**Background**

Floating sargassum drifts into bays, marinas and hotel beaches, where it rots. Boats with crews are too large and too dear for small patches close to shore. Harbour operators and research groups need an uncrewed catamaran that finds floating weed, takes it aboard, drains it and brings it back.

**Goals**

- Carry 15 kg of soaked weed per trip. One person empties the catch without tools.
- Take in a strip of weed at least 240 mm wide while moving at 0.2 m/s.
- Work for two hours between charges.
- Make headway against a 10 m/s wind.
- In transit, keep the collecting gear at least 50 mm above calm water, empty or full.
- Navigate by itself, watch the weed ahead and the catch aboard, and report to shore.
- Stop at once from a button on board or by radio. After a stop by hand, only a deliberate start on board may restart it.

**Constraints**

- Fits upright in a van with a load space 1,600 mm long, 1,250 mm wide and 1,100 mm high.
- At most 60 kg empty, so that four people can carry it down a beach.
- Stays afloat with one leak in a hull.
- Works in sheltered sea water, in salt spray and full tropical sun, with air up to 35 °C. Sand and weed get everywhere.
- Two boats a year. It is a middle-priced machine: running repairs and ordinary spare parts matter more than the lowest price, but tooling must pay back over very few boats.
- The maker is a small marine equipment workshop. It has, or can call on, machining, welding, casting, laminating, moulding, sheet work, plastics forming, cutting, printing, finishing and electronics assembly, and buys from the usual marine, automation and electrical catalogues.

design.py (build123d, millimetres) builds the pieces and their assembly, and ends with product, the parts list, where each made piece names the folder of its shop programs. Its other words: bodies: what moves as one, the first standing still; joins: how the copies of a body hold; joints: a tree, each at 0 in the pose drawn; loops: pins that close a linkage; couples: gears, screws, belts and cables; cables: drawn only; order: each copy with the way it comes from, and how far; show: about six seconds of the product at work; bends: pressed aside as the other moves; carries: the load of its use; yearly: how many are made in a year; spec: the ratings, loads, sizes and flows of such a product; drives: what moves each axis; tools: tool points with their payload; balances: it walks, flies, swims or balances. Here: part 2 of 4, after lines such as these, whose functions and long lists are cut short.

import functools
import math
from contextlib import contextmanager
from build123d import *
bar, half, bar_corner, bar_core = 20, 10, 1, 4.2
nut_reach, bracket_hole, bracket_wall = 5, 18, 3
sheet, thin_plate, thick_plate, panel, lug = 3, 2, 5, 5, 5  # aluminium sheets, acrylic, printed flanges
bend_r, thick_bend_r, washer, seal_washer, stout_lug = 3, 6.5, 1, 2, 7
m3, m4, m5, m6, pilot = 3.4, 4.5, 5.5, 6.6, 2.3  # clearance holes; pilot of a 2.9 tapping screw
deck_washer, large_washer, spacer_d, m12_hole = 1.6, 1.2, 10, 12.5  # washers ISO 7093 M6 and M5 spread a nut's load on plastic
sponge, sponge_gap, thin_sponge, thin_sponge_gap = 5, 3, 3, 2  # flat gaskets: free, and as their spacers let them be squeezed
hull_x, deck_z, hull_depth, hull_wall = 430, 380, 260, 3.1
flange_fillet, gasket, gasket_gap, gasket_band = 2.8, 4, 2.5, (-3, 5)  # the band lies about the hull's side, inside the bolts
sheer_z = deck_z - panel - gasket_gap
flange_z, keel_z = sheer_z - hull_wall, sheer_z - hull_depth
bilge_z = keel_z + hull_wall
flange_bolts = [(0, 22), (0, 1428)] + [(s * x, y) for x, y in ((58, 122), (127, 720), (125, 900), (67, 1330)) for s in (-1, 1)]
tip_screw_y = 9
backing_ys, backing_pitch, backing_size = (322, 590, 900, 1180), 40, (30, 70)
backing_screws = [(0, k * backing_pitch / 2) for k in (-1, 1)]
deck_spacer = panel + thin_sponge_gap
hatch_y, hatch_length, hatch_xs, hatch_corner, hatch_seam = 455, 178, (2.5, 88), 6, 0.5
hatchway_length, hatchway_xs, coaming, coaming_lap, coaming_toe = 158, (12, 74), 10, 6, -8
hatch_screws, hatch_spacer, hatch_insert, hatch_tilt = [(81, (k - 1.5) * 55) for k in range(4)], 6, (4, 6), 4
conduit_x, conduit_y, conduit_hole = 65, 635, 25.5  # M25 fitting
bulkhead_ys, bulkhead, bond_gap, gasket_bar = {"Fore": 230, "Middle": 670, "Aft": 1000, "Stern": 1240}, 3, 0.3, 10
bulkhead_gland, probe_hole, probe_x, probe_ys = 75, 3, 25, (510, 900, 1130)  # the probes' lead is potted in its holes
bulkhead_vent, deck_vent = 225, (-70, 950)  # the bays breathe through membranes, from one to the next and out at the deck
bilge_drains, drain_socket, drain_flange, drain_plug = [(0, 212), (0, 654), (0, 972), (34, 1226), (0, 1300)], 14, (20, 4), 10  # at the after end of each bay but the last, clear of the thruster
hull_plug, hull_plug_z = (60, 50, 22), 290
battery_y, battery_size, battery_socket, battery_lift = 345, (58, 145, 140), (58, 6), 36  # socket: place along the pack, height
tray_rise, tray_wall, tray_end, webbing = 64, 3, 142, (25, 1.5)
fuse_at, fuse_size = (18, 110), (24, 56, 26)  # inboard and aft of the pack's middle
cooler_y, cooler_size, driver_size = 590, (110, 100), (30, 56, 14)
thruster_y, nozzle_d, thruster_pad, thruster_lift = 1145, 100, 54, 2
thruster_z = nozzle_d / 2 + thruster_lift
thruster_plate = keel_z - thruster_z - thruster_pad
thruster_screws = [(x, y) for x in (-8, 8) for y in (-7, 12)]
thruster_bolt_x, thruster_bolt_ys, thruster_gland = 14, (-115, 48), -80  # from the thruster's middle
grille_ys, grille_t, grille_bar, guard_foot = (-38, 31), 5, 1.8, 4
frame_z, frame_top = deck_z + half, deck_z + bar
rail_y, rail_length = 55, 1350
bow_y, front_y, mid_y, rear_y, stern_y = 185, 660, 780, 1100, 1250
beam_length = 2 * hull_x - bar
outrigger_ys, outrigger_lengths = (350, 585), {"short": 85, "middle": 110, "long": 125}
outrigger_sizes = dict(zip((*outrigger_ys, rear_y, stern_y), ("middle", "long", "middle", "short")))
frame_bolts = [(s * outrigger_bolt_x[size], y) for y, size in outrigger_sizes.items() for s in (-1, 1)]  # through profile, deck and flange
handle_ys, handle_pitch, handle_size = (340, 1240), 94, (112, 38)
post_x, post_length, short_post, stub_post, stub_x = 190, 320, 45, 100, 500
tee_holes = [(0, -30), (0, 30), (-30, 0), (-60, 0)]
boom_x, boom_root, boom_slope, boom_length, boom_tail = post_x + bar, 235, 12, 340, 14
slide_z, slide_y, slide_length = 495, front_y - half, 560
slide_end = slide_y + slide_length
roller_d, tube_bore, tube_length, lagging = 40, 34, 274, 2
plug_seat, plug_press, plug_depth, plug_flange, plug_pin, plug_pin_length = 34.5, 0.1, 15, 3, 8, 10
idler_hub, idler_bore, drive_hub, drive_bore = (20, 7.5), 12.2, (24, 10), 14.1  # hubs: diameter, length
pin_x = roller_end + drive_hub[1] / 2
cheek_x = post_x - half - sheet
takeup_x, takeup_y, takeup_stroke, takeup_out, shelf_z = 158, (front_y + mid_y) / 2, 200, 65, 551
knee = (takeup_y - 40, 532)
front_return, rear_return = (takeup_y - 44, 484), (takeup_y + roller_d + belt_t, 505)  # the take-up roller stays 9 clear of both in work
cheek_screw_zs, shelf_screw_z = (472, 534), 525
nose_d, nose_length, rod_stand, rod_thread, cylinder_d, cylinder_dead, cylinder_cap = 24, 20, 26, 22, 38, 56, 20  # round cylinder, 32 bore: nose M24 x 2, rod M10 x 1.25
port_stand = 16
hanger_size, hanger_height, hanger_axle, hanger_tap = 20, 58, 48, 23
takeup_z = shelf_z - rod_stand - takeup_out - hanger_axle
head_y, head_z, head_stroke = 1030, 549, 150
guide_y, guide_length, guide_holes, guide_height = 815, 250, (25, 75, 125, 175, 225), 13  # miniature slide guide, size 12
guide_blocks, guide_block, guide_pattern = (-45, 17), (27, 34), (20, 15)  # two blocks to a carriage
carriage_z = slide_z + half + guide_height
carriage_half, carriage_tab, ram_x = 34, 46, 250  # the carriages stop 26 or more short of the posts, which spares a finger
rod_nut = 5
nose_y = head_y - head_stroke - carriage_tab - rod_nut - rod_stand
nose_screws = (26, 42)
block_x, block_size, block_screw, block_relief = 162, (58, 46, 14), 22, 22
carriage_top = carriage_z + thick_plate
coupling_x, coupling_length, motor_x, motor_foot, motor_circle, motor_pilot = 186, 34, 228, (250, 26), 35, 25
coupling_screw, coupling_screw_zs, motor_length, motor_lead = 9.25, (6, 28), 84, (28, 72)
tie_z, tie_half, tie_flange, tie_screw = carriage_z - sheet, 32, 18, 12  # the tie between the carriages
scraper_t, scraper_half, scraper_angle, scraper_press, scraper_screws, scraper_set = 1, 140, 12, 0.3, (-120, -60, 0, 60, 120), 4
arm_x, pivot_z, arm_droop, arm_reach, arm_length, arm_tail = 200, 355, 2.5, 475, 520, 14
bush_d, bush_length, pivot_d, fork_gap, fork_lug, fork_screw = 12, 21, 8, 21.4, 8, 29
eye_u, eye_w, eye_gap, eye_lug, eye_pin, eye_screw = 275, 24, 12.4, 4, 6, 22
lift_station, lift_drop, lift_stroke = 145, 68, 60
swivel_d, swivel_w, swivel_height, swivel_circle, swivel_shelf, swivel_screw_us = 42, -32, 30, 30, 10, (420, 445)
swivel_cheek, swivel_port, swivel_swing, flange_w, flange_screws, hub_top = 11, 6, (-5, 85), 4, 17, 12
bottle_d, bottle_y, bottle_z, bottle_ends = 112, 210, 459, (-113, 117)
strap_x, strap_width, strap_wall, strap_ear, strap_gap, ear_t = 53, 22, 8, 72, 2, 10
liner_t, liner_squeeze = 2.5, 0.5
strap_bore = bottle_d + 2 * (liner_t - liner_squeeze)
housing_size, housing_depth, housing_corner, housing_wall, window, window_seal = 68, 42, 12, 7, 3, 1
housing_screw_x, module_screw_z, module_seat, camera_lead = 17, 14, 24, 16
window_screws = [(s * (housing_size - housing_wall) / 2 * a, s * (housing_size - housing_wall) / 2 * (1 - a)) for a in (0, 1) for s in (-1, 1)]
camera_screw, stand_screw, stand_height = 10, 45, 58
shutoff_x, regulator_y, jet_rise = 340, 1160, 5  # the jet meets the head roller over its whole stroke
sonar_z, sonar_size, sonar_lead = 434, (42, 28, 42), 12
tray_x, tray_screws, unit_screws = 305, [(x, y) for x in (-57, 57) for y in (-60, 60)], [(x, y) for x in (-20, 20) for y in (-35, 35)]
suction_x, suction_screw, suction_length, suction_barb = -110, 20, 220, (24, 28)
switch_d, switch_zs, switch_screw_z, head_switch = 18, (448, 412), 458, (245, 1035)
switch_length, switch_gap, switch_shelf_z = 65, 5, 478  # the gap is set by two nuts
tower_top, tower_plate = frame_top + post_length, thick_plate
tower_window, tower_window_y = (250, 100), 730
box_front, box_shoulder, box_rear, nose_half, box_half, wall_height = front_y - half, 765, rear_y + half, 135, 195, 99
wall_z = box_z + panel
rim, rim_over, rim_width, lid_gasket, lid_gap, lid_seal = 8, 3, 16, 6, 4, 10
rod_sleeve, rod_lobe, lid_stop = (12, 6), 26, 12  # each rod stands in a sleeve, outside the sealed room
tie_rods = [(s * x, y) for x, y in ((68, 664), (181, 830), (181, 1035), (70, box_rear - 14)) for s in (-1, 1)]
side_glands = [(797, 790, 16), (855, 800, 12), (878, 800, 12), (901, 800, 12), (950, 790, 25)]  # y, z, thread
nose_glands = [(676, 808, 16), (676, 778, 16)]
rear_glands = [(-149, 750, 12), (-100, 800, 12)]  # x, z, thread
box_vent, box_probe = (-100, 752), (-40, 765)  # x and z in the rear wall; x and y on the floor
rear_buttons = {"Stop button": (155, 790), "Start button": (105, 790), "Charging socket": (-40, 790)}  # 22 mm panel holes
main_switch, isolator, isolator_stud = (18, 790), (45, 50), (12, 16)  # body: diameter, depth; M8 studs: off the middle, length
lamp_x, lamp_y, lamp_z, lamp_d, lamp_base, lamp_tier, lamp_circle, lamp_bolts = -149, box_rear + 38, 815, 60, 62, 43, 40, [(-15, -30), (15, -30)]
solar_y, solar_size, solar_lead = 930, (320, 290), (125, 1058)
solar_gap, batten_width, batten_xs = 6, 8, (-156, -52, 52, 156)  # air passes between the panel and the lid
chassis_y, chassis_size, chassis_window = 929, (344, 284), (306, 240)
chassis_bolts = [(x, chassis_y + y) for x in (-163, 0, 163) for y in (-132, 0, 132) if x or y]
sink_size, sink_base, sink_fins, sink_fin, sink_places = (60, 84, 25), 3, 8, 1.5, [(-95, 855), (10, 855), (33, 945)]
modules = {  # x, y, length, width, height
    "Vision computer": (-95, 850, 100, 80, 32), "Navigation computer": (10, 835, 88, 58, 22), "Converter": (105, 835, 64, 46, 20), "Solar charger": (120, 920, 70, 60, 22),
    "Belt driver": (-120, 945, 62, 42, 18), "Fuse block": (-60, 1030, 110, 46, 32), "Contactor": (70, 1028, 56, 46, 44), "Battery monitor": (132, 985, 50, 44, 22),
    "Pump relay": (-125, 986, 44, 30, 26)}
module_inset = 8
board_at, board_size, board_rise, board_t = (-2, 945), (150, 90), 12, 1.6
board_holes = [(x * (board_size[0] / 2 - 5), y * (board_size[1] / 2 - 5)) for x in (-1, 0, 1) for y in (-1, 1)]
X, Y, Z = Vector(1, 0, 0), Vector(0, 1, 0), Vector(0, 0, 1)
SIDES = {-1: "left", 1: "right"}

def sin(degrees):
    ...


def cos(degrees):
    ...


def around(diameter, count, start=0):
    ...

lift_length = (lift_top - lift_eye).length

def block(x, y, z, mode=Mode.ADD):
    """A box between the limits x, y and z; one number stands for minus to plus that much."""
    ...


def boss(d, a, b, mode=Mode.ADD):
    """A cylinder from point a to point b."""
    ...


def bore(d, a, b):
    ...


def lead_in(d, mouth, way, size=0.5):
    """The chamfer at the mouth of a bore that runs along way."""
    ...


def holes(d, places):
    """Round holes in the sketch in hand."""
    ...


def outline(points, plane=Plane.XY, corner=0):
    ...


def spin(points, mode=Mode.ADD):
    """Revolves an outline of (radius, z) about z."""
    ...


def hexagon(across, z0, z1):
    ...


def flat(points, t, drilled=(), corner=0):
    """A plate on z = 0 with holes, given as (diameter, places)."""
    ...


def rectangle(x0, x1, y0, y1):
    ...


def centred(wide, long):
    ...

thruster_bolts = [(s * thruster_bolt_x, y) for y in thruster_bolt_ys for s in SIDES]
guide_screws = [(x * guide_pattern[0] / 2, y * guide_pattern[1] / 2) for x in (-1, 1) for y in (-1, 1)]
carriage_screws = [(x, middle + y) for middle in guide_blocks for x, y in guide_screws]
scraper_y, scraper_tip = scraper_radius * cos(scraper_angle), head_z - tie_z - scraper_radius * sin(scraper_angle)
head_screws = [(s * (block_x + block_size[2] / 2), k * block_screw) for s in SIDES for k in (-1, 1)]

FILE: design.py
def make_bottle_liner():
    """A rubber band, stretched over the bottle and squeezed by its clamp."""
    with BuildPart() as p:
        with BuildSketch():
            Circle((strap_bore + liner_squeeze) / 2)
            Circle((bottle_d - liner_squeeze) / 2, mode=Mode.SUBTRACT)
        extrude(amount=strap_width / 2, both=True)
    return p.part


def make_camera_housing():
    """Looks along +z; its back leans to lie on the bow bar."""
    back = Plane((0, 0, 0), x_dir=X, z_dir=(0, -sin(boom_slope), cos(boom_slope)))
    inside = housing_size - 2 * housing_wall
    with BuildPart(mode=Mode.PRIVATE) as room:
        with BuildSketch(Plane.XY.offset(-half)):
            RectangleRounded(inside, inside, housing_corner - housing_wall)
        extrude(amount=housing_depth + half)
        split(bisect_by=back.offset(lug))
        for y in (-module_screw_z, module_screw_z):
            bore(7, (0, y, -half), (0, y, module_seat))
    with BuildPart() as p:
        with BuildSketch(Plane.XY.offset(-half)):
            RectangleRounded(housing_size, housing_size, housing_corner)
        extrude(amount=housing_depth + half)
        split(bisect_by=back)
        add(room.part, mode=Mode.SUBTRACT)
        for x in (-housing_screw_x, housing_screw_x):
            bore(m5, X * x - back.z_dir, X * x + back.z_dir * (lug + 1))
        with Locations(*[(0, y, module_seat) for y in (-module_screw_z, module_screw_z)], *[(x, y, housing_depth) for x, y in window_screws]):
            Hole(pilot / 2, 10)
        bore(5, (housing_size, -camera_lead, camera_lead), (20, -camera_lead, camera_lead))  # the lead is potted in
    return p.part


def make_camera_window():
    return flat(rectangle(-housing_size / 2, housing_size / 2, -housing_size / 2, housing_size / 2), window, [(3.2, window_screws)], housing_corner)


def make_window_seal():
    with BuildPart() as p:
        with BuildSketch():
            RectangleRounded(housing_size, housing_size, housing_corner)
            RectangleRounded(housing_size - 2 * housing_wall, housing_size - 2 * housing_wall, housing_corner - housing_wall, mode=Mode.SUBTRACT)
            holes(3.2, window_screws)
        extrude(amount=window_seal)
    return p.part


def make_chin_mount():
    """On the side of the chin bar, from its front end."""
    with BuildPart() as p:
        block((0, lug), (0, 48), half)
        block((0, 44), (0, lug), 14)
        for y in (18, 38):
            bore(m5, (0, y, 0), (lug, y, 0))
        for k in (-1, 1):
            bore(m3, (23 + k * camera_screw, 0, 0), (23 + k * camera_screw, lug, 0))
    return p.part


def make_camera_stand():
    with BuildPart() as p:
        extrude(outline(rectangle(-65, 65, -half, half), corner=4), stout_lug)
        extrude(outline([(-36, stout_lug), (36, stout_lug), (30, 22), (12, 24), (12, stand_height), (-12, stand_height), (-12, 24), (-30, 22)], Plane.XZ), half, both=True)
        block(18, (half - lug, half), (stand_height - 6, stand_height + 34))
        with Locations((-stand_screw, 0, stout_lug), (stand_screw, 0, stout_lug)):
            Hole(m5 / 2, stout_lug)
        for x in (-camera_screw, camera_screw):
            bore(m3, (x, 0, stand_height + 23), (x, half, stand_height + 23))
    return p.part


def make_sonar_holder():
    """On the outer face of its post, keyed in the slot; the screw lies behind the range sensor, which looks outboard, along +x."""
    long, wide, high = sonar_size
    with BuildPart() as p:
        extrude(outline([(0, -high / 2), (long, -high / 2), (long, high / 2 + 6), (long - 8, high / 2 + 6), (0, high / 2 - 4)], Plane.XZ), wide / 2, both=True)
        for k in (-1, 1):
            block((-1.5, 0), 2.9, (k * 8, k * 16))
        bore(22.2, (lug, 0, 0), (long, 0, 0))
        lead_in(22.2, (long, 0, 0), -X)
        bore(m5, (0, 0, 0), (lug, 0, 0))
        bore(5, (sonar_lead, 0, 0), (sonar_lead, 0, high))
    return p.part


# ---------------------------------------------------------------- electronics box

def box_outline(grow=0):
    side = [(nose_half + grow, box_front - grow), (nose_half + grow, box_shoulder - grow), (box_half + grow, box_shoulder - grow), (box_half + grow, box_rear + grow)]
    return side + [(-x, y) for x, y in side[::-1]]


post_tops = [(s * post_x, y) for s in (-1, 1) for y in (front_y, mid_y, rear_y)]
countersink = 11.2  # ISO 10642 M5


def floor_window():
    """The opening under the chassis, in the sketch in hand."""
    with Locations((0, chassis_y)):
        RectangleRounded(*chassis_window, 6, mode=Mode.SUBTRACT)


def make_tower_plate():
    wide = post_x + half
    with BuildPart() as p:
        with BuildSketch():
            add(outline(rectangle(-wide, wide, box_front, box_rear), corner=3))
            with Locations((-wide, takeup_y), (wide, takeup_y)):
                SlotCenterToCenter(2 * (wide - takeup_x), cylinder_d + 2, mode=Mode.SUBTRACT)
            with Locations((0, tower_window_y)):
                RectangleRounded(*tower_window, 20, mode=Mode.SUBTRACT)
            floor_window()
            holes(m5, tie_rods + chassis_bolts)
        extrude(amount=tower_plate)
        with Locations(*[(x, y, tower_plate) for x, y in post_tops]):
            CounterSinkHole(m5 / 2, countersink / 2, counter_sink_angle=90)
    return p.part


def make_box_floor():
    with BuildPart() as p:
        with BuildSketch():
            Polygon(*box_outline(), align=None)
            floor_window()
            holes(m5, tie_rods + chassis_bolts)
        extrude(amount=panel)
    return p.part


def wall(start, end, openings=()):
    """A wall of the box, with x along it and y up; openings are (place along it, z, thread)."""
    return flat(rectangle(start, end, 0, wall_height), panel, [(d + 0.5, [(x, z - wall_z)]) for x, z, d in openings])


def make_box_front():
    return wall(-nose_half, nose_half)


def make_box_nose_side():
    return wall(box_front + panel, box_shoulder + panel, nose_glands)


def make_box_shoulder():
    return wall(nose_half, box_half)


def make_box_side():
    return wall(box_shoulder + panel, box_rear - panel, side_glands)


def make_box_rear():
    return wall(-box_half, box_half, rear_glands + [(*box_vent, 12)] + [(x, z, 22) for x, z in (*rear_buttons.values(), main_switch)] + [(lamp_x + x, lamp_z + z, 5) for x, z in lamp_bolts])


def box_frame(t, width, rod_hole):
    """A band round the box, with a lobe that closes round each rod."""
    with BuildPart() as p:
        with BuildSketch():
            Polygon(*box_outline(rim_over), align=None)
            add(outline(box_outline(rim_over - width), corner=4), mode=Mode.SUBTRACT)
            with Locations(*tie_rods):
                Circle(rod_lobe / 2)
            holes(rod_hole, tie_rods)
        extrude(amount=t)
    return p.part


def make_box_rim():
    return box_frame(rim, rim_width, m5)


def make_lid_gasket():
    """Narrow, so that the lid can squeeze it; it closes round each rod, whose stop sets the squeeze."""
    return box_frame(lid_gasket, lid_seal, lid_stop)


def make_rod_sleeve():
    """Cemented to the floor and the rim, so that what runs down a rod's thread stays out of the box."""
    return ring(rod_sleeve[1], rod_sleeve[0], 0, wall_height)


def make_lid():
    return flat(box_outline(rim_over), panel, [(m5, tie_rods), (12, [solar_lead])])


def make_batten():
    return flat(centred(batten_width, solar_size[1] - 12), solar_gap)


def module_screws(name):
    _, _, long, wide, _ = modules[name]
    return [(s * (long / 2 - module_inset), s * (wide / 2 - module_inset)) for s in (-1, 1)]


def make_chassis_plate():
    small = [(modules[name][0] + x, modules[name][1] + y) for name in modules for x, y in module_screws(name)] + [(board_at[0] + x, board_at[1] + y) for x, y in board_holes]
    return flat(rectangle(-chassis_size[0] / 2, chassis_size[0] / 2, chassis_y - chassis_size[1] / 2, chassis_y + chassis_size[1] / 2), thin_plate, [(m5, chassis_bolts), (m3, small)], 5)


def make_chassis_gasket():
    with BuildPart() as p:
        with BuildSketch():
            with Locations((0, chassis_y)):
                RectangleRounded(*chassis_size, 5)
            floor_window()
            holes(spacer_d, chassis_bolts)
        extrude(amount=sponge)
    return p.part


def make_controller_board():
    return flat(rectangle(-board_size[0] / 2, board_size[0] / 2, -board_size[1] / 2, board_size[1] / 2), board_t, [(3.2, board_holes)])


# ---------------------------------------------------------------- standard parts

def button_screw(d, length):
    r, k = 0.95 * d, 0.55 * d  # ISO 7380
    with BuildPart() as p:
        with BuildSketch(Plane.XZ):
            with BuildLine():
                Polyline((0.38 * d, k), (0, k), (0, -length), (0.38 * d, -length), (d / 2, 0.12 * d - length), (d / 2, 0), (r, 0), (r, 0.15 * k))
                ThreePointArc((r, 0.15 * k), (0.7 * d, 0.68 * k), (0.38 * d, k))
            make_face()
        revolve(axis=Axis.Z)
        with BuildSketch(Plane.XY.offset(k)):
            RegularPolygon({3: 2, 4: 2.5, 5: 3}[d] / 2, 6, major_radius=False)
        extrude(amount=-0.6 * k, mode=Mode.SUBTRACT)
    return p.part


def cap_screw(length):
    with BuildPart() as p:  # ISO 4762 M3
        spin([(0, -length), (1.15, -length), (1.5, 0.35 - length), (1.5, 0), (2.75, 0), (2.75, 2.7), (2.5, 3), (0, 3)])
        with BuildSketch(Plane.XY.offset(3)):
            RegularPolygon(1.25, 6, major_radius=False)
        extrude(amount=-1.6, mode=Mode.SUBTRACT)
    return p.part


def hexagon_bolt(d, length):
    across, high = {5: (8, 3.5), 6: (10, 4)}[d]  # ISO 4017
    with BuildPart() as p:
        hexagon(across, 0, high)
        spin([(0, 0), (0.6 * across, 0), (0.6 * across, high - 0.7), (0.48 * across, high), (0, high)], Mode.INTERSECT)
        spin([(0, -length), (0.4 * d, -length), (d / 2, 0.1 * d - length), (d / 2, 0), (0, 0)])
    return p.part


def make_countersunk_screw():
    with BuildPart() as p:  # ISO 10642 M5 x 16
        spin([(0, -16), (2, -16), (2.5, -15.5), (2.5, -3.1), (countersink / 2, 0), (0, 0)])
        with BuildSketch():
            RegularPolygon(1.5, 6, major_radius=False)
        extrude(amount=-2.2, mode=Mode.SUBTRACT)
    return p.part


def make_tapping_screw():
    with BuildPart() as p:
        spin([(0, -9.5), (0.3, -9.5), (1.45, -7.2), (1.45, 0), (2.75, 0), (2.75, 1.4), (1.8, 2.4), (0, 2.4)])
        block(1.4, 0.3, (1.1, 2.4), Mode.SUBTRACT)
        block(0.3, 1.4, (1.1, 2.4), Mode.SUBTRACT)
    return p.part


def make_thumb_screw():
    with BuildPart() as p:
        spin([(0, -10), (2.5, -10), (2.5, 0), (5, 0), (5, 7.5), (10, 7.5), (10, 11.5), (0, 11.5)])
    return p.part


def ring(inside, outside, z0, z1):
    with BuildPart() as p:
        spin(rectangle(inside / 2, outside / 2, z0, z1))
    return p.part


def nut(d, across, high, collar=0):
    with BuildPart() as p:
        hexagon(across, 0, high)
        if collar:
            boss(across - 0.5, (0, 0, high), (0, 0, high + collar))
        bore(d, (0, 0, 0), (0, 0, high + collar))
    return p.part


def make_wing_nut():
    with BuildPart() as p:
        spin([(0, 0), (5, 0), (5, 1), (4, 6.5), (0, 6.5)])
        for s in (-1, 1):
            extrude(outline([(s * 3, 1.5), (s * 9.5, 6), (s * 12.5, 11.5), (s * 8.5, 13), (s * 3.5, 6.5)], Plane.XZ), 1, both=True)
        bore(5, (0, 0, 0), (0, 0, 13))
    return p.part


def make_knurled_nut():
    with BuildPart() as p:
        spin([(2.5, 0), (5, 0), (5, 1), (10, 1), (10, 5), (2.5, 5)])
    return p.part


tie_rod = 150


def make_tie_rod():
    with BuildPart() as p:
        boss(5, (0, 0, 0), (0, 0, -tie_rod))
    return p.part


def dowel(length, inside=0):
    with BuildPart() as p:
        spin([(inside / 2, 0), (1.6, 0), (2, 0.4), (2, length - 0.4), (1.6, length), (inside / 2, length)])
    return p.part


def e_clip(groove, outside):
    with BuildPart() as p:
        with BuildSketch():
            Circle(outside / 2)
            Circle(groove / 2, mode=Mode.SUBTRACT)
            Rectangle(outside, 0.84 * groove, align=(Align.MIN, Align.CENTER), mode=Mode.SUBTRACT)
        extrude(amount=0.7)
    return p.part


def clinch_nut(d, shank, body, high):
    with BuildPart() as p:
        spin([(d / 2, -0.9), (shank / 2, -0.9), (shank / 2, 0), (body / 2, 0), (body / 2, high), (d / 2, high)])
    return p.part


def slot_nut(d):
    """Under the lips of a slot that runs along x in a face at z = 0."""
    side = [(2.9, -0.8), (2.9, -1.8), (5, -1.8), (5, -3.4), (3.2, -5.3)]
    with BuildPart() as p:
        extrude(outline(side + [(-y, z) for y, z in side[::-1]], Plane.YZ), 5, both=True)
        bore(d, (0, 0, 0), (0, 0, -6))
    return p.part


def make_corner_bracket():
    with BuildPart() as p:  # die-cast bracket 20 x 28
        extrude(outline([(0, 0), (28, 0), (28, 4), (4, 28), (0, 28)], Plane.XZ), half, both=True)
        block((bracket_wall, 28), half - 2, (bracket_wall, 28), Mode.SUBTRACT)
        bore(m5, (bracket_hole, 0, 0), (bracket_hole, 0, bracket_wall))
        bore(m5, (0, 0, bracket_hole), (bracket_wall, 0, bracket_hole))
    return p.part


def make_end_cap():
    with BuildPart() as p:
        extrude(outline(rectangle(-half, half, -half, half), corner=1.5), 3)
        boss(bar_core + 0.08, (0, 0, 0), (0, 0, -6))
    return p.part


def make_handle():
    """A bridge handle along y, with a counterbore in each leg."""
    long, high = handle_size
    side = [(long / 2, 0), (long / 2 - 1, high), (0, high), (0, high - 11), (long / 2 - 20, high - 11), (long / 2 - 18, 0)]
    with BuildPart() as p:
        with BuildSketch(Plane.YZ) as s:
            Polygon(*side, align=None)
            mirror(about=Plane.YZ)
            fillet(s.vertices().filter_by_position(Axis.Y, 1, high), 6)
        extrude(amount=half, both=True)
        with Locations((0, -handle_pitch / 2, high), (0, handle_pitch / 2, high)):
            CounterBoreHole(m5 / 2, 5.25, high - stout_lug)
    return p.part


def make_cable_tie():
    """Round a 6 mm tube and a 4 mm lead that lies on it, both along z."""
    with BuildPart() as p:
        with BuildSketch():
            with Locations((2, 0)):
                SlotOverall(12, 8)
                SlotOverall(10, 6, mode=Mode.SUBTRACT)
        extrude(amount=1.25, both=True)
        block((0, 4), (3.5, 7), 2.25)
    return p.part


gland_sizes = {12: (15, 22, 6.5), 16: (19, 25, 8), 25: (34, 34, 19)}  # thread: across flats, height, bore
gland_thread = 12


def gland(d):
    across, high, hole = gland_sizes[d]
    with BuildPart() as p:
        spin([(0, -gland_thread), (d / 2, -gland_thread), (d / 2, high - 5), (across / 2, high - 5), (across / 2 - 2, high), (0, high)])
        hexagon(across, 0, 4)
        hexagon(across, 7, high - 5)
        bore(hole, (0, 0, -gland_thread), (0, 0, high))
        if d == 25:
            bore(25.4, (0, 0, 10), (0, 0, high))  # socket of the conduit
    return p.part


def make_vent():
    """M12; the membrane lies under the cap, and breathes through the slots round it."""
    with BuildPart() as p:
        spin([(3, -gland_thread), (6, -gland_thread), (6, 0), (7.5, 0), (7.5, 6), (6, 7.5), (0, 7.5), (0, 2), (3, 2)])
        hexagon(17, 0, 3)
        with Locations((0, 0, 4.5)), PolarLocations(7.5, 6):
            Box(3, 4, 1.5, mode=Mode.SUBTRACT)
    return p.part


def make_drain_socket():
    """Its flange bears on the outside of the hull, at z = 0, and its barrel ends flush with the bilge."""
    r, (wide, high) = drain_socket / 2, drain_flange
    with BuildPart() as p:
        spin([(drain_plug / 2, -hull_wall), (r, -hull_wall), (r, 0), (wide / 2, 0), (wide / 2, 1), (wide / 2 - 2, high), (drain_plug / 2, high)])
    return p.part


def make_drain_plug():
    with BuildPart() as p:
        spin([(0, -7), (drain_plug / 2, -7), (drain_plug / 2, 0), (8, 0), (8, 1.5), (6.5, 3), (0, 3)])
        block(8, 1, (1.2, 3), Mode.SUBTRACT)
    return p.part


# ---------------------------------------------------------------- bought units

def make_thruster_body():
    """Nozzle, four arms, nose cone and stator, along y."""
    r = nozzle_d / 2
    with BuildPart() as p:
        with BuildSketch():
            with BuildLine():
                ThreePointArc((42, -20), (46, -24), (r, -20))
                Polyline((r, -20), (r, -6), (43, 28), (40, 28), (39.5, 0), (42, -20))
            make_face()
            with BuildLine():
                ThreePointArc((0, -58), (13, -50), (18, -36))
                Polyline((18, -36), (18, -16), (13, -16), (13, 8), (2.5, 8), (2.5, -24), (0, -24), (0, -58))
            make_face()
        revolve(axis=Axis.Y)
        for x, z in around(2, 4, 45):
            extrude(outline([(16, -31), (45, -22), (45, -15), (16, -19)], Plane((0, 0, 0), x_dir=(x, 0, z), z_dir=(-z, 0, x))), 1.5, both=True)
        block(13, (-13, 18), (43, thruster_pad))
        with Locations(*[(x, y, thruster_pad) for x, y in thruster_screws]):
            Hole(1.5, 7)
    return p.part


def make_propeller():
    """Magnet rotor, shaft, tail cone and three blades, along z."""
    with BuildPart() as p:
        with BuildSketch(Plane.XZ):
            with BuildLine():
                Polyline((0, 50), (0, -23), (2.47, -23), (2.47, 8.1), (13.5, 8.1), (13.5, -15.5), (18, -15.5), (18, 20))
                ThreePointArc((18, 20), (13, 37), (0, 50))
            make_face()
        revolve(axis=Axis.Z)
        for x, y in around(2, 3):
            blade = [(-chord * cos(pitch), -chord * sin(pitch), radius) for radius, chord, pitch in ((15, 7, 50), (27, 13, 35), (35.5, 12, 27))]
            loft([outline([(u, v), (0, -1.2), (-u, -v), (0, 1.2)], Plane((x * radius, y * radius, 2), x_dir=(-y, x, 0), z_dir=(x, y, 0))) for u, v, radius in blade])
    return p.part


def make_battery():
    (wide, long, high), (y, rise) = battery_size, battery_socket
    with BuildPart() as p:
        extrude(outline(centred(wide, long), corner=4), high)
        block(12, (y - 6, y + 6), (high, high + rise))  # keyed socket
    return p.part


def make_battery_strap():
    (wide, _, high), (width, t) = battery_size, webbing
    with BuildPart() as p:
        with BuildSketch(Plane.XZ):
            with Locations((0, (high - tray_wall) / 2)):
                RectangleRounded(wide + 2 * t, high + tray_wall + 2 * t, t)
                Rectangle(wide, high + tray_wall, mode=Mode.SUBTRACT)
        extrude(amount=width / 2, both=True)
        block(15, width / 2 + 3, (high, high + 8))  # cam buckle
    return p.part


def make_heat_sink():
    wide, long, high = sink_size
    with BuildPart() as p:
        block(wide / 2, long / 2, (0, sink_base))
        with GridLocations((wide - sink_fin) / (sink_fins - 1), 0, sink_fins, 1):
            Box(sink_fin, long, high, align=(Align.CENTER, Align.CENTER, Align.MIN))
    return p.part


def potted(long, wide, high):
    with BuildPart() as p:
        extrude(outline(rectangle(-long / 2, long / 2, -wide / 2, wide / 2), corner=3), high)
        chamfer(p.edges().group_by(Axis.Z)[-1], 1)
    return p.part


def module(name, fins=0):
    """A cased unit with two M3 holes underneath, a terminal strip along each long edge and cooling fins between them."""
    _, _, long, wide, high = modules[name]
    with BuildPart() as p:
        block(long / 2, wide / 2, (0, high - 8))
        for s in (-1, 1):
            block(long / 2 - 4, (s * (wide / 2 - 10), s * wide / 2), (high - 8, high))
        for k in range(fins):
            x = (k - (fins - 1) / 2) * 6
            block((x - 1, x + 1), wide / 2 - 13, (high - 8, high))
        for x, y in module_screws(name):
            bore(3, (x, y, 0), (x, y, 7))
    return p.part


def round_cylinder(stroke):
    """32 bore: the shoulder bears on z = 0, the nose points to -z, the ports to +x."""
    r, end = cylinder_d / 2, stroke + cylinder_dead
    with BuildPart() as p:
        spin([(6.03, -nose_length), (nose_d / 2, -nose_length), (nose_d / 2, 0), (r, 0), (r, cylinder_cap), (r - 1, cylinder_cap), (r - 1, end - cylinder_cap), (r, end - cylinder_cap), (r, end - 2), (r - 2, end),
              (nose_d / 2, end), (nose_d / 2, end + 22), (0, end + 22), (0, end - cylinder_cap), (16, end - cylinder_cap), (16, cylinder_cap), (6.03, cylinder_cap)])
        for s in (-1, 1):
            block((s * 8, s * r), r, (end + 4, end + 22), Mode.SUBTRACT)
        bore(10, (-r, 0, end + 13), (r, 0, end + 13))
        for z in (cylinder_cap / 2, end - cylinder_cap / 2):
            boss(12, (r - 2, 0, z), (r + port_stand, 0, z))
    return p.part


def piston_rod(stroke):
    """Its shoulder is at z = 0."""
    top = rod_stand + stroke + cylinder_dead - cylinder_cap
    piston = top - (cylinder_dead - 2 * cylinder_cap)
    with BuildPart() as p:
        spin([(0, -rod_thread), (5, -rod_thread), (5, 0), (6, 0), (6, piston), (15.97, piston), (15.97, top), (0, top)])
    return p.part


lift_room, lift_piston, lift_body = 45, 14, 145


def lift_barrel(sensing=False):
    """16 bore, from its rear eye along z; ports, and the position sensor if it has one, at +x."""
    with BuildPart() as p:
        spin([(0, 13), (10, 13), (10, lift_body - 12), (8, lift_body - 12), (8, lift_body), (0, lift_body)])
        boss(15, (-6, 0, 0), (6, 0, 0))
        block(6, 7.5, (0, 14))
        bore(eye_pin + 0.05, (-6, 0, 0), (6, 0, 0))
        for z in (24, lift_body - 22):
            boss(9, (8, 0, z), (20, 0, z))
        if sensing:
            block((9, 15), 3, (lift_room, lift_room + lift_stroke + 14))
        bore(16, (0, 0, lift_room), (0, 0, lift_room + lift_piston + lift_stroke))
        bore(6.06, (0, 0, lift_room), (0, 0, lift_body))
    return p.part


def make_lift_rod():
    with BuildPart() as p:
        spin([(0, lift_room), (7.97, lift_room), (7.97, lift_room + lift_piston), (3, lift_room + lift_piston), (3, lift_length - 30), (5.5, lift_length - 30), (5.5, lift_length - 4), (0, lift_length - 4)])
        boss(15, (-6, 0, lift_length), (6, 0, lift_length))
        bore(eye_pin + 0.05, (-6, 0, lift_length), (6, 0, lift_length))
    return p.part


def make_swivel_body():
    with BuildPart() as p:
        spin([(0, 0), (swivel_d / 2, 0), (swivel_d / 2, swivel_height - 4), (7, swivel_height - 4), (7, swivel_height), (4.03, swivel_height), (4.03, 20), (12, 20), (12, 10), (0, 10)])
        for x in (-swivel_port, swivel_port):
            boss(9, (x, 17, 16), (x, 30, 16))
        for x, y in around(swivel_circle, 3, 90):
            bore(4, (x, y, 0), (x, y, 9))
    return p.part


def make_swivel_shaft():
    under, top = swivel_height + 0.5, flange_w - swivel_w
    with BuildPart() as p:
        spin([(0, 10.05), (11.95, 10.05), (11.95, 19.95), (4, 19.95), (4, under), (12, under), (12, top), (4, top), (4, top + 2), (0, top + 2)])
        for x, y in around(flange_screws, 4, 45):
            bore(3, (x, y, under), (x, y, top))
    return p.part


def make_gearmotor():
    """Its face is at z = 0, its body below."""
    with BuildPart() as p:
        spin([(0, -motor_length), (18, -motor_length), (20, 2 - motor_length), (20, -44), (21, -44), (21, 0), (motor_pilot / 2, 0), (motor_pilot / 2, 2), (4.03, 2), (4.03, -12), (8, -12), (8, -20), (0, -20)])
        boss(12, (0, -18, -motor_lead[1]), (0, -motor_lead[0], -motor_lead[1]))
        for x, y in around(motor_circle, 4, 45):
            bore(4, (x, y, 0), (x, y, -8))
    return p.part


def make_gearmotor_shaft():
    with BuildPart() as p:
        spin([(0, -19.95), (7.95, -19.95), (7.95, -12.05), (4, -12.05), (4, 26), (0, 26)])
        block((3.5, 5), 4, (8, 26), Mode.SUBTRACT)
    return p.part


def make_coupling():
    with BuildPart() as p:
        spin([(6, 0), (12.5, 0), (12.5, 12), (11.5, 12), (11.5, 22), (12.5, 22), (12.5, coupling_length), (4, coupling_length), (4, 17), (6, 17)])
        for z in coupling_screw_zs:  # each hub is slit and drawn shut by a screw
            block((0, 13), 0.5, (z - 6, z + 6), Mode.SUBTRACT)
            bore(3, (coupling_screw, -12, z), (coupling_screw, 0, z))
            bore(3.2, (coupling_screw, 0, z), (coupling_screw, 3, z))
            bore(5.8, (coupling_screw, 3, z), (coupling_screw, 12, z))
    return p.part


def make_guide_rail():
    with BuildPart() as p:
        block(6, (0, guide_length), (0, 8))
        for s in (-1, 1):
            block((s * 5, s * 6), (0, guide_length), (4.5, 6.5), Mode.SUBTRACT)
        with Locations(*[(0, y, 8) for y in guide_holes]):
            CounterBoreHole(m3 / 2, 3, 4.5)
    return p.part


def make_guide_block():
    wide, long = guide_block
    with BuildPart() as p:
        block(wide / 2, long / 2, (3, guide_height))
        block(6.03, long / 2, (3, 8.03), Mode.SUBTRACT)
        for s in (-1, 1):
            block((s * 5.03, s * 6.5), long / 2, (4.53, 6.47))
        with Locations(*[(x, y, guide_height) for x, y in guide_screws]):
            Hole(1.5, 4)
    return p.part


def make_bottle():
    r, (foot, neck) = bottle_d / 2, bottle_ends
    with BuildPart() as p:
        with BuildSketch(Plane.XZ):
            with BuildLine():
                EllipticalCenterArc((0, foot + 48), r, 48, start_angle=270, arc_size=90)
                Line((r, foot + 48), (r, neck - 52))
                Spline((r, neck - 52), (40, neck - 24), (15, neck - 10), tangents=[(0, 1), (-1, 0.7)])
                Polyline((15, neck - 10), (15, neck), (9, neck), (9, neck - 18), (0, neck - 18), (0, foot))
            make_face()
        revolve(axis=Axis.Z)
    return p.part

def make_bottle_regulator():
    with BuildPart() as p:
        spin([(0, -15), (9, -15), (9, 0), (15, 0), (15, 10), (17, 10), (17, 30), (14, 34), (14, 57), (9, 57), (9, 78), (0, 78)])
        boss(22, (12, 0, 26), (30, 0, 26))  # gauge
        bore(18, (28.5, 0, 26), (30, 0, 26))
        boss(10, (0, -24, 18), (0, 24, 18))  # fill nipple and burst disc
        boss(12, (-12, 0, 26), (-36, 0, 26))  # pressure sensor
    return p.part


def make_shutoff_valve():
    """Its lug lies on z = 0, its body hangs in front of the beam."""
    with BuildPart() as p:
        block(9, (-22, 8), (0, sheet))
        block(9, (-29, -11), (-16, 0))
        boss(15, (-24, -20, -8), (30, -20, -8))
        boss(10, (-15, -20, -12), (-15, -20, -22))
        boss(10, (20, -20, -4), (20, -20, 20))
        boss(8, (22, -20, 14), (30, -20, 14))
        boss(6, (0, -20, 0), (0, -20, 12))
        block(11, (-22, -18), (9, 14))
        bore(m5, (0, 0, 0), (0, 0, sheet))
    return p.part


regulator_outlets = (17, 29)


def filter_regulator(outlets, side):
    """Its bracket lies on x = 0, the gauge faces +x. Each side of the boat takes the direction of flow that puts its inlet aft."""
    with BuildPart() as p:
        block((0, sheet), 40, half)
        block((sheet, 43), 20, (-26, 14))
        boss(28, (23, 0, 14), (23, 0, 42))
        boss(34, (23, 0, -26), (23, 0, -70))
        boss(8, (23, 0, -70), (23, 0, -84))
        boss(12, (23, 0, -17), (23, side * 30, -17))
        for x in outlets:
            boss(10, (x, 0, -17), (x, -side * 30, -17))
        boss(40, (45, 0, -4), (62, 0, -4))
        boss(12, (43, 0, -4), (45, 0, -4))
        bore(35, (60.5, 0, -4), (62, 0, -4))
        for y in (-30, 30):
            bore(m5, (0, y, 0), (sheet, y, 0))
    return p.part


valve_xs, port_zs = (-24, 0, 24), (30, 46)


def make_valve_island():
    with BuildPart() as p:
        block(40, 48, (0, 20))
        for x in valve_xs:
            block((x - 11, x + 11), (-44, 20), (20, 54))
            block((x - 10, x + 10), (21, 48), (20, 50))  # solenoid
            for k in (-5.5, 5.5):
                for z in port_zs:
                    boss(10, (x + k, -44, z), (x + k, -54, z))
        for x in (-20, 20):  # working air and pilot air
            boss(12, (x, 48, 10), (x, 58, 10))
        boss(16, (valve_xs[0], -12, 54), (valve_xs[0], -12, 74))  # regulator of the head
        block((40, 62), (-10, 48), (0, 54))  # dump valve
        boss(16, (51, -10, 14), (51, -36, 14))  # its silencer
        for x, y in unit_screws:
            bore(4, (x, y, 0), (x, y, 9))
    return p.part


def make_pump():
    with BuildPart() as p:
        block(28, 45, (0, 10))
        boss(50, (0, -12, 33), (0, 85, 33))
        extrude(outline(rectangle(-29, 29, 6, 62), Plane.XZ.offset(12), 10), 55)
        boss(14, (-44, -40, 34), (44, -40, 34))
        for x, y in unit_screws:
            bore(4, (x, y, 0), (x, y, 9))
    return p.part


def make_suction_pipe():
    """Hangs by its lug from z = 0, with the barb toward -x and the strainer at its foot."""
    with BuildPart() as p:
        block((-9, 29), 9, (-sheet, 0))
        spin([(0, -sheet), (7, -sheet), (7, 40 - suction_length), (15, 36 - suction_length), (15, -suction_length), (0, -suction_length)])
        boss(9, (0, 0, -suction_barb[1]), (-suction_barb[0], 0, -suction_barb[1]))
        bore(m5, (suction_screw, 0, -sheet), (suction_screw, 0, 0))
    return p.part


def make_spray_nozzle():
    with BuildPart() as p:
        block((-9, 26), 9, (-sheet, 0))
        block((10, 26), 9, (-20, -sheet))
        spin_axis = Plane((18, -9, -13), z_dir=(0, -cos(jet_rise), sin(jet_rise)))
        boss(10, spin_axis.origin + Y * 3, spin_axis.origin + spin_axis.z_dir * 14)
        boss(12, (18, 9, -12), (18, 24, -12))
        bore(m5, (0, 0, -sheet), (0, 0, 0))
    return p.part


def make_proximity_switch():
    """M18; it senses at z = 0."""
    with BuildPart() as p:
        spin([(0, 0), (8, 0), (8, 9), (9, 9), (9, switch_length - 10), (4, switch_length - 6), (4, switch_length), (0, switch_length)])
    return p.part


def make_range_sensor():
    with BuildPart() as p:
        spin([(0, -20), (11, -20), (11, 0), (12.5, 0), (12.5, 2), (8, 2), (8, 1), (0, 1)])
    return p.part


def cased_camera(wide, high, deep):
    """Its back is on z = 0."""
    with BuildPart() as p:
        extrude(outline(rectangle(-wide / 2, wide / 2, -high / 2, high / 2), corner=4), deep)
        spin([(0, deep - 1), (10, deep - 1), (10, deep + 4), (7, deep + 4), (7, deep + 2), (0, deep + 3)])
        for x in (-camera_screw, camera_screw):
            bore(3, (x, 0, 0), (x, 0, 7))
    return p.part


def make_camera_module():
    with BuildPart() as p:
        with BuildSketch():
            RectangleRounded(50, 50, 4)
            holes(3.2, [(0, -module_screw_z), (0, module_screw_z)])
        extrude(amount=1.6)
        block(8, 8, (1.6, 7))
        spin([(0, 7), (7, 7), (7, 16), (4, 16), (4, 15), (0, 15)])
        with Locations((0, 9, 1.6)), GridLocations(42, 6, 2, 4):
            Cylinder(1.5, 5, align=(Align.CENTER, Align.CENTER, Align.MIN))  # lamps
    return p.part


def make_lamp_base():
    with BuildPart() as p:
        boss(lamp_d, (0, 0, 0), (0, 0, lamp_base))
        for x, y in around(lamp_circle, 3, 90):
            bore(4, (x, y, 0), (x, y, 11))
    return p.part


def make_lamp_tier():
    with BuildPart() as p:
        spin([(0, 0), (lamp_d / 2, 0), (lamp_d / 2, lamp_tier - 3), (lamp_d / 2 - 1.5, lamp_tier - 3), (lamp_d / 2 - 1.5, lamp_tier), (0, lamp_tier)])
    return p.part


def make_lamp_cap():
    with BuildPart() as p:
        boss(lamp_d, (0, 0, 0), (0, 0, 9))
        fillet(p.edges().sort_by(Axis.Z)[-1], 4)
    return p.part


def panel_switch(head, high):
    """For a 22 mm hole; the panel's face is at z = 0."""
    with BuildPart() as p:
        spin([(0, -34), (9, -34), (9, -16), (11, -16), (11, 0), (14.5, 0), (14.5, 5), (8, 5), (8, high - 9), (head / 2, high - 9), (head / 2, high - 3), (head / 2 - 4, high), (0, high)])
    return p.part


def make_isolator():
    """Its body bears on the inside of the panel at z = 0; the neck goes out through a 22 mm hole."""
    (d, deep), (apart, long) = isolator, isolator_stud
    with BuildPart() as p:
        spin([(0, -deep), (d / 2, -deep), (d / 2, 0), (11, 0), (11, 16), (7, 16), (7, 22), (0, 22)])
        block(3, 10, (20, 38))  # key
        for x in (-apart, apart):
            boss(8, (x, 0, -deep), (x, 0, -deep - long))
    return p.part


def make_solar_panel():
    with BuildPart() as p:
        extrude(outline(rectangle(-solar_size[0] / 2, solar_size[0] / 2, -solar_size[1] / 2, solar_size[1] / 2), corner=6), 2.5)
        x, y = solar_lead[0], solar_lead[1] - solar_y
        block((x - 20, x + 20), (y - 12, y + 12), (-solar_gap, 0))  # junction box, bedded over the lid's hole
    return p.part


# ---------------------------------------------------------------- where each copy goes, in the order of assembly
# Screws that go through metal into metal, without a lock nut, get thread locker, which also parts stainless from aluminium. None goes on a screw that touches plastic,
# which it would craze: those in the hulls and thrusters are bedded in sealant, and the rest stay dry.
# Glue is polyurethane sealant in the hulls and under sensors and solar panel, rubber cement on lagging and gaskets, acrylic cement on annealed panels, sleeves and coamings,
# and thermal adhesive under heat sinks and thruster controllers. The modules lie on the chassis in thermal paste.

places, bodies, joins, order, bars = {}, {"boat": []}, [], [], {}
benches = [order]


def at(origin, z=Z, x=None, y=None):
    x = Vector(y).cross(Vector(z)) if y is not None else x
    return Location(Plane(origin, x_dir=x, z_dir=z))


def copy(piece, place, body="boat"):
    places.setdefault(piece, []).append(place)
    name = f"{piece}-{len(places[piece])}"
    bodies.setdefault(body, []).append(name)
    return name


def step(names, way=Z, travel=40, **more):
    moves = {} if "path" in more or "in_place" in more else {"from": list(Vector(way).normalized()), "travel": travel}
    benches[-1].append({"put": names, **moves, **more} if benches[-1] else {"put": names})


def put(piece, place, way=Z, travel=40, body="boat", **joined):
    """Places one copy and fits it; glue=, press= or clamp= name the copies that it is joined to."""
    name = copy(piece, place, body)
    step([name], way, travel)
    for how, others in joined.items():
        joins.extend([name, other, how] for other in ([others] if isinstance(others, str) else others))
    return name


@contextmanager
def aside(title, way=Z, travel=100, **more):
    """What is put inside is built on the bench, and then fitted as one."""
    benches.append([])
    yield
    steps = benches.pop()
    first = not benches[-1]
    benches[-1].append({"group": title, "steps": steps})
    if first:
        benches[-1].append({"put": ["@" + title]})
    else:
        step(["@" + title], way, travel, **more)


def put_bar(piece, start, along, length, way=Z, travel=60, body="boat", x=None):
    """A slot profile. Its slot nuts are slid in on the bench, as later screws ask for them."""
    name = copy(piece, at(start, along, x if x is not None else (Y if abs(along.X) > 0.5 else X)), body)
    with aside("loaded " + name, way, travel):
        step([name])
        bars[name] = (along, length, body, benches[-1])
    return name


def screws(size, spots, out, body="boat"):
    """Screws whose heads bear at the spots and face out."""
    step([copy("Screw " + size, at(spot, out), body) for spot in spots], out, float(size.split("x")[1]) + 4)


def slot_screws(profile_copy, spots, out, grip, size=None, piece=None, clear=9):
    """Screws through grip mm into slot nuts; the spots lie on the profile's face."""
    along, length, body, steps = bars[profile_copy]
    size = size or f"M5x{round(grip + nut_reach - 0.1)}"
    if len(steps) == 1:
        steps.append({"put": [], "from": list(along), "travel": length + half})
    steps[1]["put"] += [copy("Slot nut " + size[:2], at(spot, out, along), body) for spot in spots]
    step([copy(piece or "Screw " + size, at(Vector(spot) + out * grip, out), body) for spot in spots], out, grip + clear)


def corner(a, b, origin, u, v):
    """A corner bracket with one leg along u on profile a, and one along v on profile b."""
    put("Corner bracket", at(origin, v, u), u + v, 20)
    slot_screws(a, [Vector(origin) + u * bracket_hole], v, bracket_wall, clear=25)
    slot_screws(b, [Vector(origin) + v * bracket_hole], u, bracket_wall, clear=25)


def end_cap(profile_copy, spot, out, x=X):
    put("End cap", at(spot, out, x), out, 12, bars[profile_copy][2], press=profile_copy)


def nuts(piece, spots, out, travel=15, body="boat", x=None):
    step([copy(piece, at(spot, out, x), body) for spot in spots], out, travel)


def nuts_under_box(spots):
    """Each is brought in from its own side, between the posts."""
    for x, y in spots:
        step([copy("Lock nut M5", at((x, y, tower_top), -Z))], path=[[0, 0, -20], [math.copysign(380, x) - x, 0, 0]])


def seals(spots, out, travel=15):
    nuts("Sealing washer", spots, out, travel)


def put_gland(d, spot, out, grip, x=None, piece=None):
    put(piece or f"Gland M{d}", at(spot, out, x), out, 20)
    nuts(f"Lock nut M{d}", [Vector(spot) - out * grip], -out, 12, x=x)


def put_pin(piece, clip, sizes, middle, s, lift, body="boat"):
    """A headed pin through a fork, from outboard, and its retaining ring."""
    head = middle + X * s * (sizes[1] - 0.4) / 2
    step([copy(piece, at(head, -s * X), body)], path=[[s * 48, 0, 0], [0, 0, lift]])
    put(clip, at(head - X * s * (sizes[1] + 0.025), -s * X, Y), -Y, 15, body)


def put_switch(target, back, seat):
    """It faces the target from a plate whose near side is at seat, with a nut on each side."""
    put("Proximity switch", at(Vector(target) + back * switch_gap, back, Y), back, switch_length)
    nuts("Switch nut", [Vector(seat) + back * sheet], back, 35, x=Y)
    nuts("Switch nut", [seat], -back, 40, x=Y)


def put_roller(y, z, body, ends=("Idler plug", "Idler plug")):
    tube = put("Roller tube", at((0, y, z), X, Z), body=body)
    plugs = [put(plug, at((s * tube_length / 2, y, z), s * X, Z), s * X, 25, body, press=tube) for s, plug in zip(SIDES, ends)]
    for s, end in zip(SIDES, plugs):
        put("Spring pin", at((s * (tube_length / 2 - plug_pin), y, z + roller_d / 2 - 0.5), -Z), Z, 15, body, press=[tube, end])
    return tube, plugs


def put_live_roller(y, z, body, shaft_piece):
    """One cross pin takes the drive and places the roller, so that no two holes must meet at a pitch."""
    tube, plugs = put_roller(y, z, body, ("Drive plug", "Tail plug"))
    spindle = put(shaft_piece, at((0, y, z), X, Z), X, 380, body)
    put("Cross pin", at((-pin_x, y, z - drive_hub[0] / 2), Z, X), Z, 30, body, press=[spindle, plugs[0]])
    return tube, spindle


def put_cylinder(kind, shoulder, back, port, out, grip, body, way, travel):
    barrel = copy(kind + " cylinder", at(shoulder, back, port))
    rod = copy(kind + " piston rod", at(shoulder - back * (rod_stand + out), back, port), body)
    step([barrel, rod], way, travel)
    nuts("Nose nut", [shoulder - back * grip], -back, out + 60, x=port.cross(back) if kind == "Take-up" else port)


rails, outriggers, beams, posts, braces, slides, booms, arms = ({} for _ in range(8))

trays, hatches = {}, {s: at((s * hull_x, hatch_y, deck_z - panel), Z, -s * X) for s in SIDES}

# Hulls with what they hold, and their decks. Packs are charged, and branch fuses changed, at the box; each pack, its plug and its own fuse are reached through the hatch
for s, side in SIDES.items():
    hx = s * hull_x
    with aside(side + " hull", s * X, 300):
        hull = put("Hull", at((hx, 0, sheer_z), -Z, -X))
        for y in thruster_bolt_ys:
            put("Stern pad", at((hx, thruster_y + y, bilge_z)), Z, 270, glue=hull)
        put_gland(12, (hx, thruster_y + thruster_gland, bilge_z), Z, hull_wall)
        walls = {name: put(name + " bulkhead", at((hx, y + bulkhead / 2, bilge_z), -Y, X), Z, 270, glue=hull) for name, y in bulkhead_ys.items()}
        for y in bulkhead_ys.values():
            put_gland(12, (hx, y - bulkhead / 2, bilge_z + bulkhead_vent), -Y, bulkhead, X, "Vent")
        for x, y in bilge_drains:
            put("Drain socket", at((hx - x, y, keel_z), -Z), -Z, 15, glue=hull)
        nuts("Drain plug", [(hx - x, y, keel_z - drain_flange[1]) for x, y in bilge_drains], -Z)
        for name in ("Middle", "Aft"):
            put_gland(12, (hx, bulkhead_ys[name] - bulkhead / 2, bilge_z + bulkhead_gland), -Y, bulkhead, X)
        put("Hull plug", at((hx, bulkhead_ys["Middle"] - bulkhead / 2, hull_plug_z), -Y, X), -Y, 30, glue=walls["Middle"])
        trays[s] = put("Battery tray", at((hx, battery_y, bilge_z)), Z, 270, glue=hull)
        put("Battery fuse", at((hx - s * fuse_at[0], battery_y + fuse_at[1], bilge_z + tray_rise)), Z, 210, glue=trays[s])
        cooler = put("Cooling plate", at((hx, cooler_y, bilge_z)), Z, 270, glue=hull)
        put("Thruster controller", at((hx, cooler_y, bilge_z + thin_plate)), Z, 270, glue=cooler)
        for y in probe_ys:
            put("Leak probe", at((hx + probe_x, y, bilge_z)), Z, 270, glue=hull)
        axis = Vector(hx, thruster_y, thruster_z)
        with aside(side + " thruster", -Z, 60):
            put("Thruster mount", at(axis))
            step([copy("Thruster", at(axis)), copy("Propeller", at(axis, Y, X), side + " propeller")], Y, 140)
            screws("M3x8", [axis + Vector(x, y, thruster_pad + thruster_plate - 3.5) for x, y in thruster_screws], Z)
        screws("M5x16", [axis + Vector(x, y, thruster_pad) for x, y in thruster_bolts[:2]], -Z)
        put("Thruster guard", at(axis), Y)
        screws("M5x20", [axis + Vector(x, y, thruster_pad - guard_foot) for x, y in thruster_bolts[2:]], -Z)
        put("Deck packing", at((hx, 0, sheer_z)))
        put("Deck gasket", at((hx, 0, sheer_z - (gasket - gasket_gap) / 2)), glue=list(walls.values()))  # the packing locates its rim, and cement its bars
        with aside(side + " deck", Z, 60):
            deck = put("Deck", at((hx, 0, deck_z - panel)) if s > 0 else at((hx, 0, deck_z), -Z, -X))
            put_gland(25, (hx + s * conduit_x, conduit_y, deck_z), Z, panel)
            put_gland(12, (hx + s * deck_vent[0], deck_vent[1], deck_z), Z, panel, piece="Vent")
            ledge = put("Coaming", hatches[s] * Pos(0, 0, -coaming), -Z, glue=deck)
            for x, y in hatch_screws:
                put("Insert M3", hatches[s] * Pos(x, y), Z, 15, press=ledge)
            put("Hatch gasket", hatches[s] * Pos(0, 0, (sponge_gap - sponge) / 2), glue=ledge)
            rails[s] = put_bar("Deck rail", (hx, rail_y, frame_z), Y, rail_length)
            end_cap(rails[s], (hx, rail_y, frame_z), -Y)
            end_cap(rails[s], (hx, rail_y + rail_length, frame_z), Y)
            for y in backing_ys:
                spots = [Vector(hx + u, y + v, deck_z) for u, v in backing_screws]
                nuts("Deck spacer", spots, -Z)
                put("Backing gasket", at((hx, y, deck_z - panel - (thin_sponge + thin_sponge_gap) / 2)), -Z)
                put("Backing plate", at((hx, y, deck_z - deck_spacer - thin_plate)), -Z)
                seals([spot - Z * (deck_spacer + thin_plate) for spot in spots], -Z)
                slot_screws(rails[s], spots, -Z, deck_spacer + thin_plate + seal_washer)
            for y, size in outrigger_sizes.items():
                for k in (-s, s) if y in outrigger_ys else (s,):
                    root, turn = Vector(hx + k * half, y, frame_z), Y * k * s * (-1 if y == outrigger_ys[1] and k == s else 1)
                    outriggers[s, y, k] = put_bar(size.capitalize() + " outrigger", root, k * X, outrigger_lengths[size], x=Z)
                    corner(outriggers[s, y, k], rails[s], root + turn * half, k * X, turn)
                    end_cap(outriggers[s, y, k], root + X * k * outrigger_lengths[size], k * X, Y)
        step([copy("Deck washer", at((hx + x, y, deck_z))) for x, y in flange_bolts])
        step([copy("Deck bolt", at((hx + x, y, deck_z + deck_washer))) for x, y in flange_bolts], Z, 29)
        nuts("Deck washer", [(hx + x, y, flange_z) for x, y in flange_bolts], -Z)
        nuts("Lock nut M6", [(hx + x, y, flange_z - deck_washer) for x, y in flange_bolts], -Z)
        screws("M3x16", [(hx, tip_screw_y, deck_z)], Z)
        nuts("Nut M3", [(hx, tip_screw_y, flange_z)], -Z)

# Cross beams, and the bolts that draw frame, deck and hull together
for y in (bow_y, front_y, mid_y, rear_y, stern_y):
    beams[y] = put_bar({rear_y: "Rear beam", stern_y: "Stern beam"}.get(y, "Cross beam"), (-beam_length / 2, y, frame_z), X, beam_length, x=Z)
    for s in SIDES:
        if y == bow_y:
            put("Tee plate", at((s * hull_x, y, frame_top), Z, s * X))
            slot_screws(rails[s], [(s * hull_x, y + v, frame_top) for u, v in tee_holes if not u], Z, sheet)
            slot_screws(beams[y], [(s * (hull_x + u), y, frame_top) for u, v in tee_holes if u], Z, sheet)
        else:
            corner(beams[y], rails[s], (s * beam_length / 2, y + half, frame_z), -s * X, Y)
for s in SIDES:
    spots = [Vector(s * hull_x + x, y, 0) for x, y in frame_bolts]
    nuts("Washer M5", [spot + Z * frame_top for spot in spots], Z)
    nuts("Frame bolt", [spot + Z * (frame_top + washer) for spot in spots], Z, 44)  # a spanner holds the head from the side, also under the range sensor
    nuts("Large washer", [spot + Z * flange_z for spot in spots], -Z)
    nuts("Lock nut M5", [spot + Z * (flange_z - large_washer) for spot in spots], -Z)
    for y in handle_ys:
        put("Handle", at((s * hull_x, y, frame_top)))
        slot_screws(rails[s], [(s * hull_x, y + k * handle_pitch / 2, frame_top) for k in (-1, 1)], Z, stout_lug, clear=handle_size[1])
    carrier, y = outriggers[s, outrigger_ys[1], s], outrigger_ys[1]
    stub = put_bar("Stub post", (s * stub_x, y, frame_top), Z, stub_post)
    corner(carrier, stub, (s * (stub_x - half), y, frame_top), -s * X, Z)
    end_cap(stub, (s * stub_x, y, frame_top + stub_post), Z)
    seat = Vector(s * (stub_x + half), y, sonar_z)
    holder = put("Sonar holder", at(seat, Z, s * X), s * X)
    slot_screws(stub, [seat], s * X, lug, clear=sonar_size[0] + lug)
    put("Range sensor", at(seat + X * s * sonar_size[0], s * X), s * X, 30, glue=holder)

# Tower posts, with the idlers between their cheeks
for s in SIDES:
    put("Pivot fork", at((s * arm_x, front_y, deck_z), -Z, X), -Z)
    slot_screws(beams[front_y], [(s * arm_x + k * fork_screw, front_y, deck_z) for k in (-1, 1)], -Z, lug)
    for y in (front_y, mid_y, rear_y, bow_y):
        piece, length = ("Short post", short_post) if y == bow_y else ("Tower post", post_length)
        posts[s, y] = put_bar(piece, (s * post_x, y, frame_top), Z, length)
        for k in (s, -s) if y == front_y else (s,):
            corner(beams[y], posts[s, y], (s * post_x + k * half, y, frame_top), k * X, Z)
    put("Cheek plate", at((s * cheek_x - (sheet if s < 0 else 0), takeup_y, shelf_z), X, Y), -s * X)
    for y in (front_y, mid_y):
        slot_screws(posts[s, y], [(s * (post_x - half), y, z) for z in cheek_screw_zs], -s * X, sheet)
idlers, tubes = {"front return roller": front_return, "rear return roller": rear_return, "knee roller": knee}, {}
for body, (y, z) in idlers.items():
    with aside(body + " set", Z, 260):
        tubes[body], _ = put_roller(y, z, body)
        put("Idler axle", at((0, y, z), X), X, 380)
        for s in SIDES:
            put("Axle sleeve", at((s * cheek_x, y, z), -s * X), s * X)
    for s in SIDES:
        screws("M5x12", [(s * (cheek_x + sheet), y, z)], s * X)

# Take-up
for s, side in SIDES.items():
    with aside(side + " take-up cylinder", Z, 330):
        put("Take-up shelf", at((s * (post_x + half + sheet), takeup_y, shelf_z), -s * X, -Z))
        put_cylinder("Take-up", Vector(s * takeup_x, takeup_y, shelf_z), Z, s * X, takeup_out, sheet, "take-up", Z, 110)
        put("Take-up hanger", at((s * takeup_x, takeup_y, takeup_z + hanger_axle)), -Z, 30, "take-up")
    for y in (front_y, mid_y):
        slot_screws(posts[s, y], [(s * (post_x + half), y, shelf_screw_z)], s * X, sheet)
with aside("take-up roller set", -Z, 120):
    tubes["take-up roller"], _ = put_roller(takeup_y, takeup_z, "take-up roller")
    put("Take-up axle", at((0, takeup_y, takeup_z), X), X, 320, "take-up")
for s in SIDES:
    screws("M5x30", [(s * (takeup_x + hanger_size / 2), takeup_y, takeup_z)], s * X, "take-up")
with aside("take-up switches", -X, 60):
    put("Switch plate", at((-post_x - half - sheet, takeup_y, switch_screw_z), X, Y))
    for z in switch_zs:
        put_switch((-takeup_x - hanger_size / 2, takeup_y, z), -X, (-post_x - half, takeup_y, z))
for y in (front_y, mid_y):
    slot_screws(posts[-1, y], [(-post_x - half, y, switch_screw_z)], -X, sheet)

# Pump and valve island
for s, unit in ((-1, "Pump"), (1, "Valve island")):
    spot = Vector(s * tray_x, takeup_y, frame_top)
    with aside(unit + " set", path=[[s * 45, 0, 1], [0, 0, 250]]):
        put("Utility plate", at(spot))
        put(unit, at(spot + Z * sheet))
        screws("M4x10", [spot + Vector(x, y, 0) for x, y in unit_screws], -Z)
    for y in (front_y, mid_y):
        slot_screws(beams[y], [spot + Vector(u, v, 0) for u, v in tray_screws if takeup_y + v == y], Z, sheet)

# Head slide
slide_face, slide_top = boom_x + half, slide_z + half
for s, side in SIDES.items():
    with aside(side + " slide", s * X, 80):
        slides[s] = put_bar("Slide rail", (s * boom_x, slide_y, slide_z), Y, slide_length)
        end_cap(slides[s], (s * boom_x, slide_end, slide_z), Y)
        put("Guide rail", at((s * boom_x, guide_y, slide_top)))
        slot_screws(slides[s], [(s * boom_x, guide_y + y, slide_top) for y in guide_holes], Z, 3.5, "M3x8")
        step([copy("Guide block", at((s * boom_x, head_y + y, slide_top)), "head") for y in guide_blocks], Y, guide_length)
    for y in (front_y, mid_y, rear_y):
        slot_screws(posts[s, y], [(s * (post_x + half), y, slide_z)], s * X, bar)
    put("Nose bracket", at((s * slide_face, nose_y, slide_z), s * X, Y), s * X)
    slot_screws(slides[s], [(s * slide_face, nose_y + y, slide_z) for y in nose_screws], s * X, thick_plate)
    put_cylinder("Head", Vector(s * ram_x, nose_y, slide_z), -Y, -Z, head_stroke, thick_plate, "head", -Y, 220)
    nuts("Rod nut", [(s * ram_x, head_y - carriage_tab - rod_nut, slide_z)], Y, 25, "head")
put("Switch bracket", at((-slide_face, head_switch[1], switch_shelf_z), -X, Z), -X)
slot_screws(slides[-1], [(-slide_face, head_switch[1] + k * half, slide_z) for k in (-1, 1)], -X, sheet)
put_switch((-head_switch[0], head_switch[1], carriage_z), -Z, (-head_switch[0], head_switch[1], switch_shelf_z + sheet))
with aside("head set", Z, 260):
    tubes["head roller"], head_shaft = put_live_roller(head_y, head_z, "head roller", "Head shaft")
    put("Roller lagging", at((0, head_y, head_z), X), X, 340, "head roller", glue=tubes["head roller"])
    for s, side in SIDES.items():
        with aside(side + " bearing", s * X, 60):
            housing = put("Head block", at((s * block_x, head_y, head_z), -s * X, y=Z), body="head")
            seat = at((s * block_x, head_y, head_z), s * X)
            outer, inner = copy("Bearing outer ring", seat, "head"), copy("Bearing inner ring", seat, "head roller")
            step([outer, inner], -s * X, 15)
            joins += [[outer, housing, "press"], [inner, head_shaft, "press"]]
        with aside(side + " carriage", -Z, 30):
            carrier = put(side.capitalize() + " carriage", at((s * boom_x, head_y, carriage_z)), body="head")
            for k in (-1, 1) if s < 0 else ():
                put("Clinch nut", at((s * motor_foot[0], head_y + k * motor_foot[1], carriage_z), -Z), -Z, 10, "head", press=carrier)
    before = len(bodies["head"])
    with aside("scraper set", -Z, 50):
        tie = put("Head tie", at((0, head_y, tie_z)), body="head")
        spots = [Vector(x, head_y + scraper_y, tie_z + tie_screw) for x in scraper_screws]
        for spot in spots:
            put("Clinch nut M3", at(spot - Y * sheet, -Y), -Y, 10, "head", press=tie)
        put("Scraper", at((0, head_y + scraper_y, tie_z), Y, -X), Y, body="head")
        screws("M3x6", [spot + Y * scraper_t for spot in spots], Y, "head")
    scraper_set_copies = bodies["head"][before:]
    nuts("Washer M5", [(x, head_y + y, tie_z) for x, y in head_screws], -Z, body="head")
    screws("M5x20", [(x, head_y + y, tie_z - washer) for x, y in head_screws], -Z, "head")
for s in SIDES:
    screws("M3x8", [(s * boom_x + x, head_y + y, carriage_top) for x, y in carriage_screws], Z, "head")
    nuts("Rod nut", [(s * ram_x, head_y - carriage_tab + thick_plate, slide_z)], Y, 22, "head")
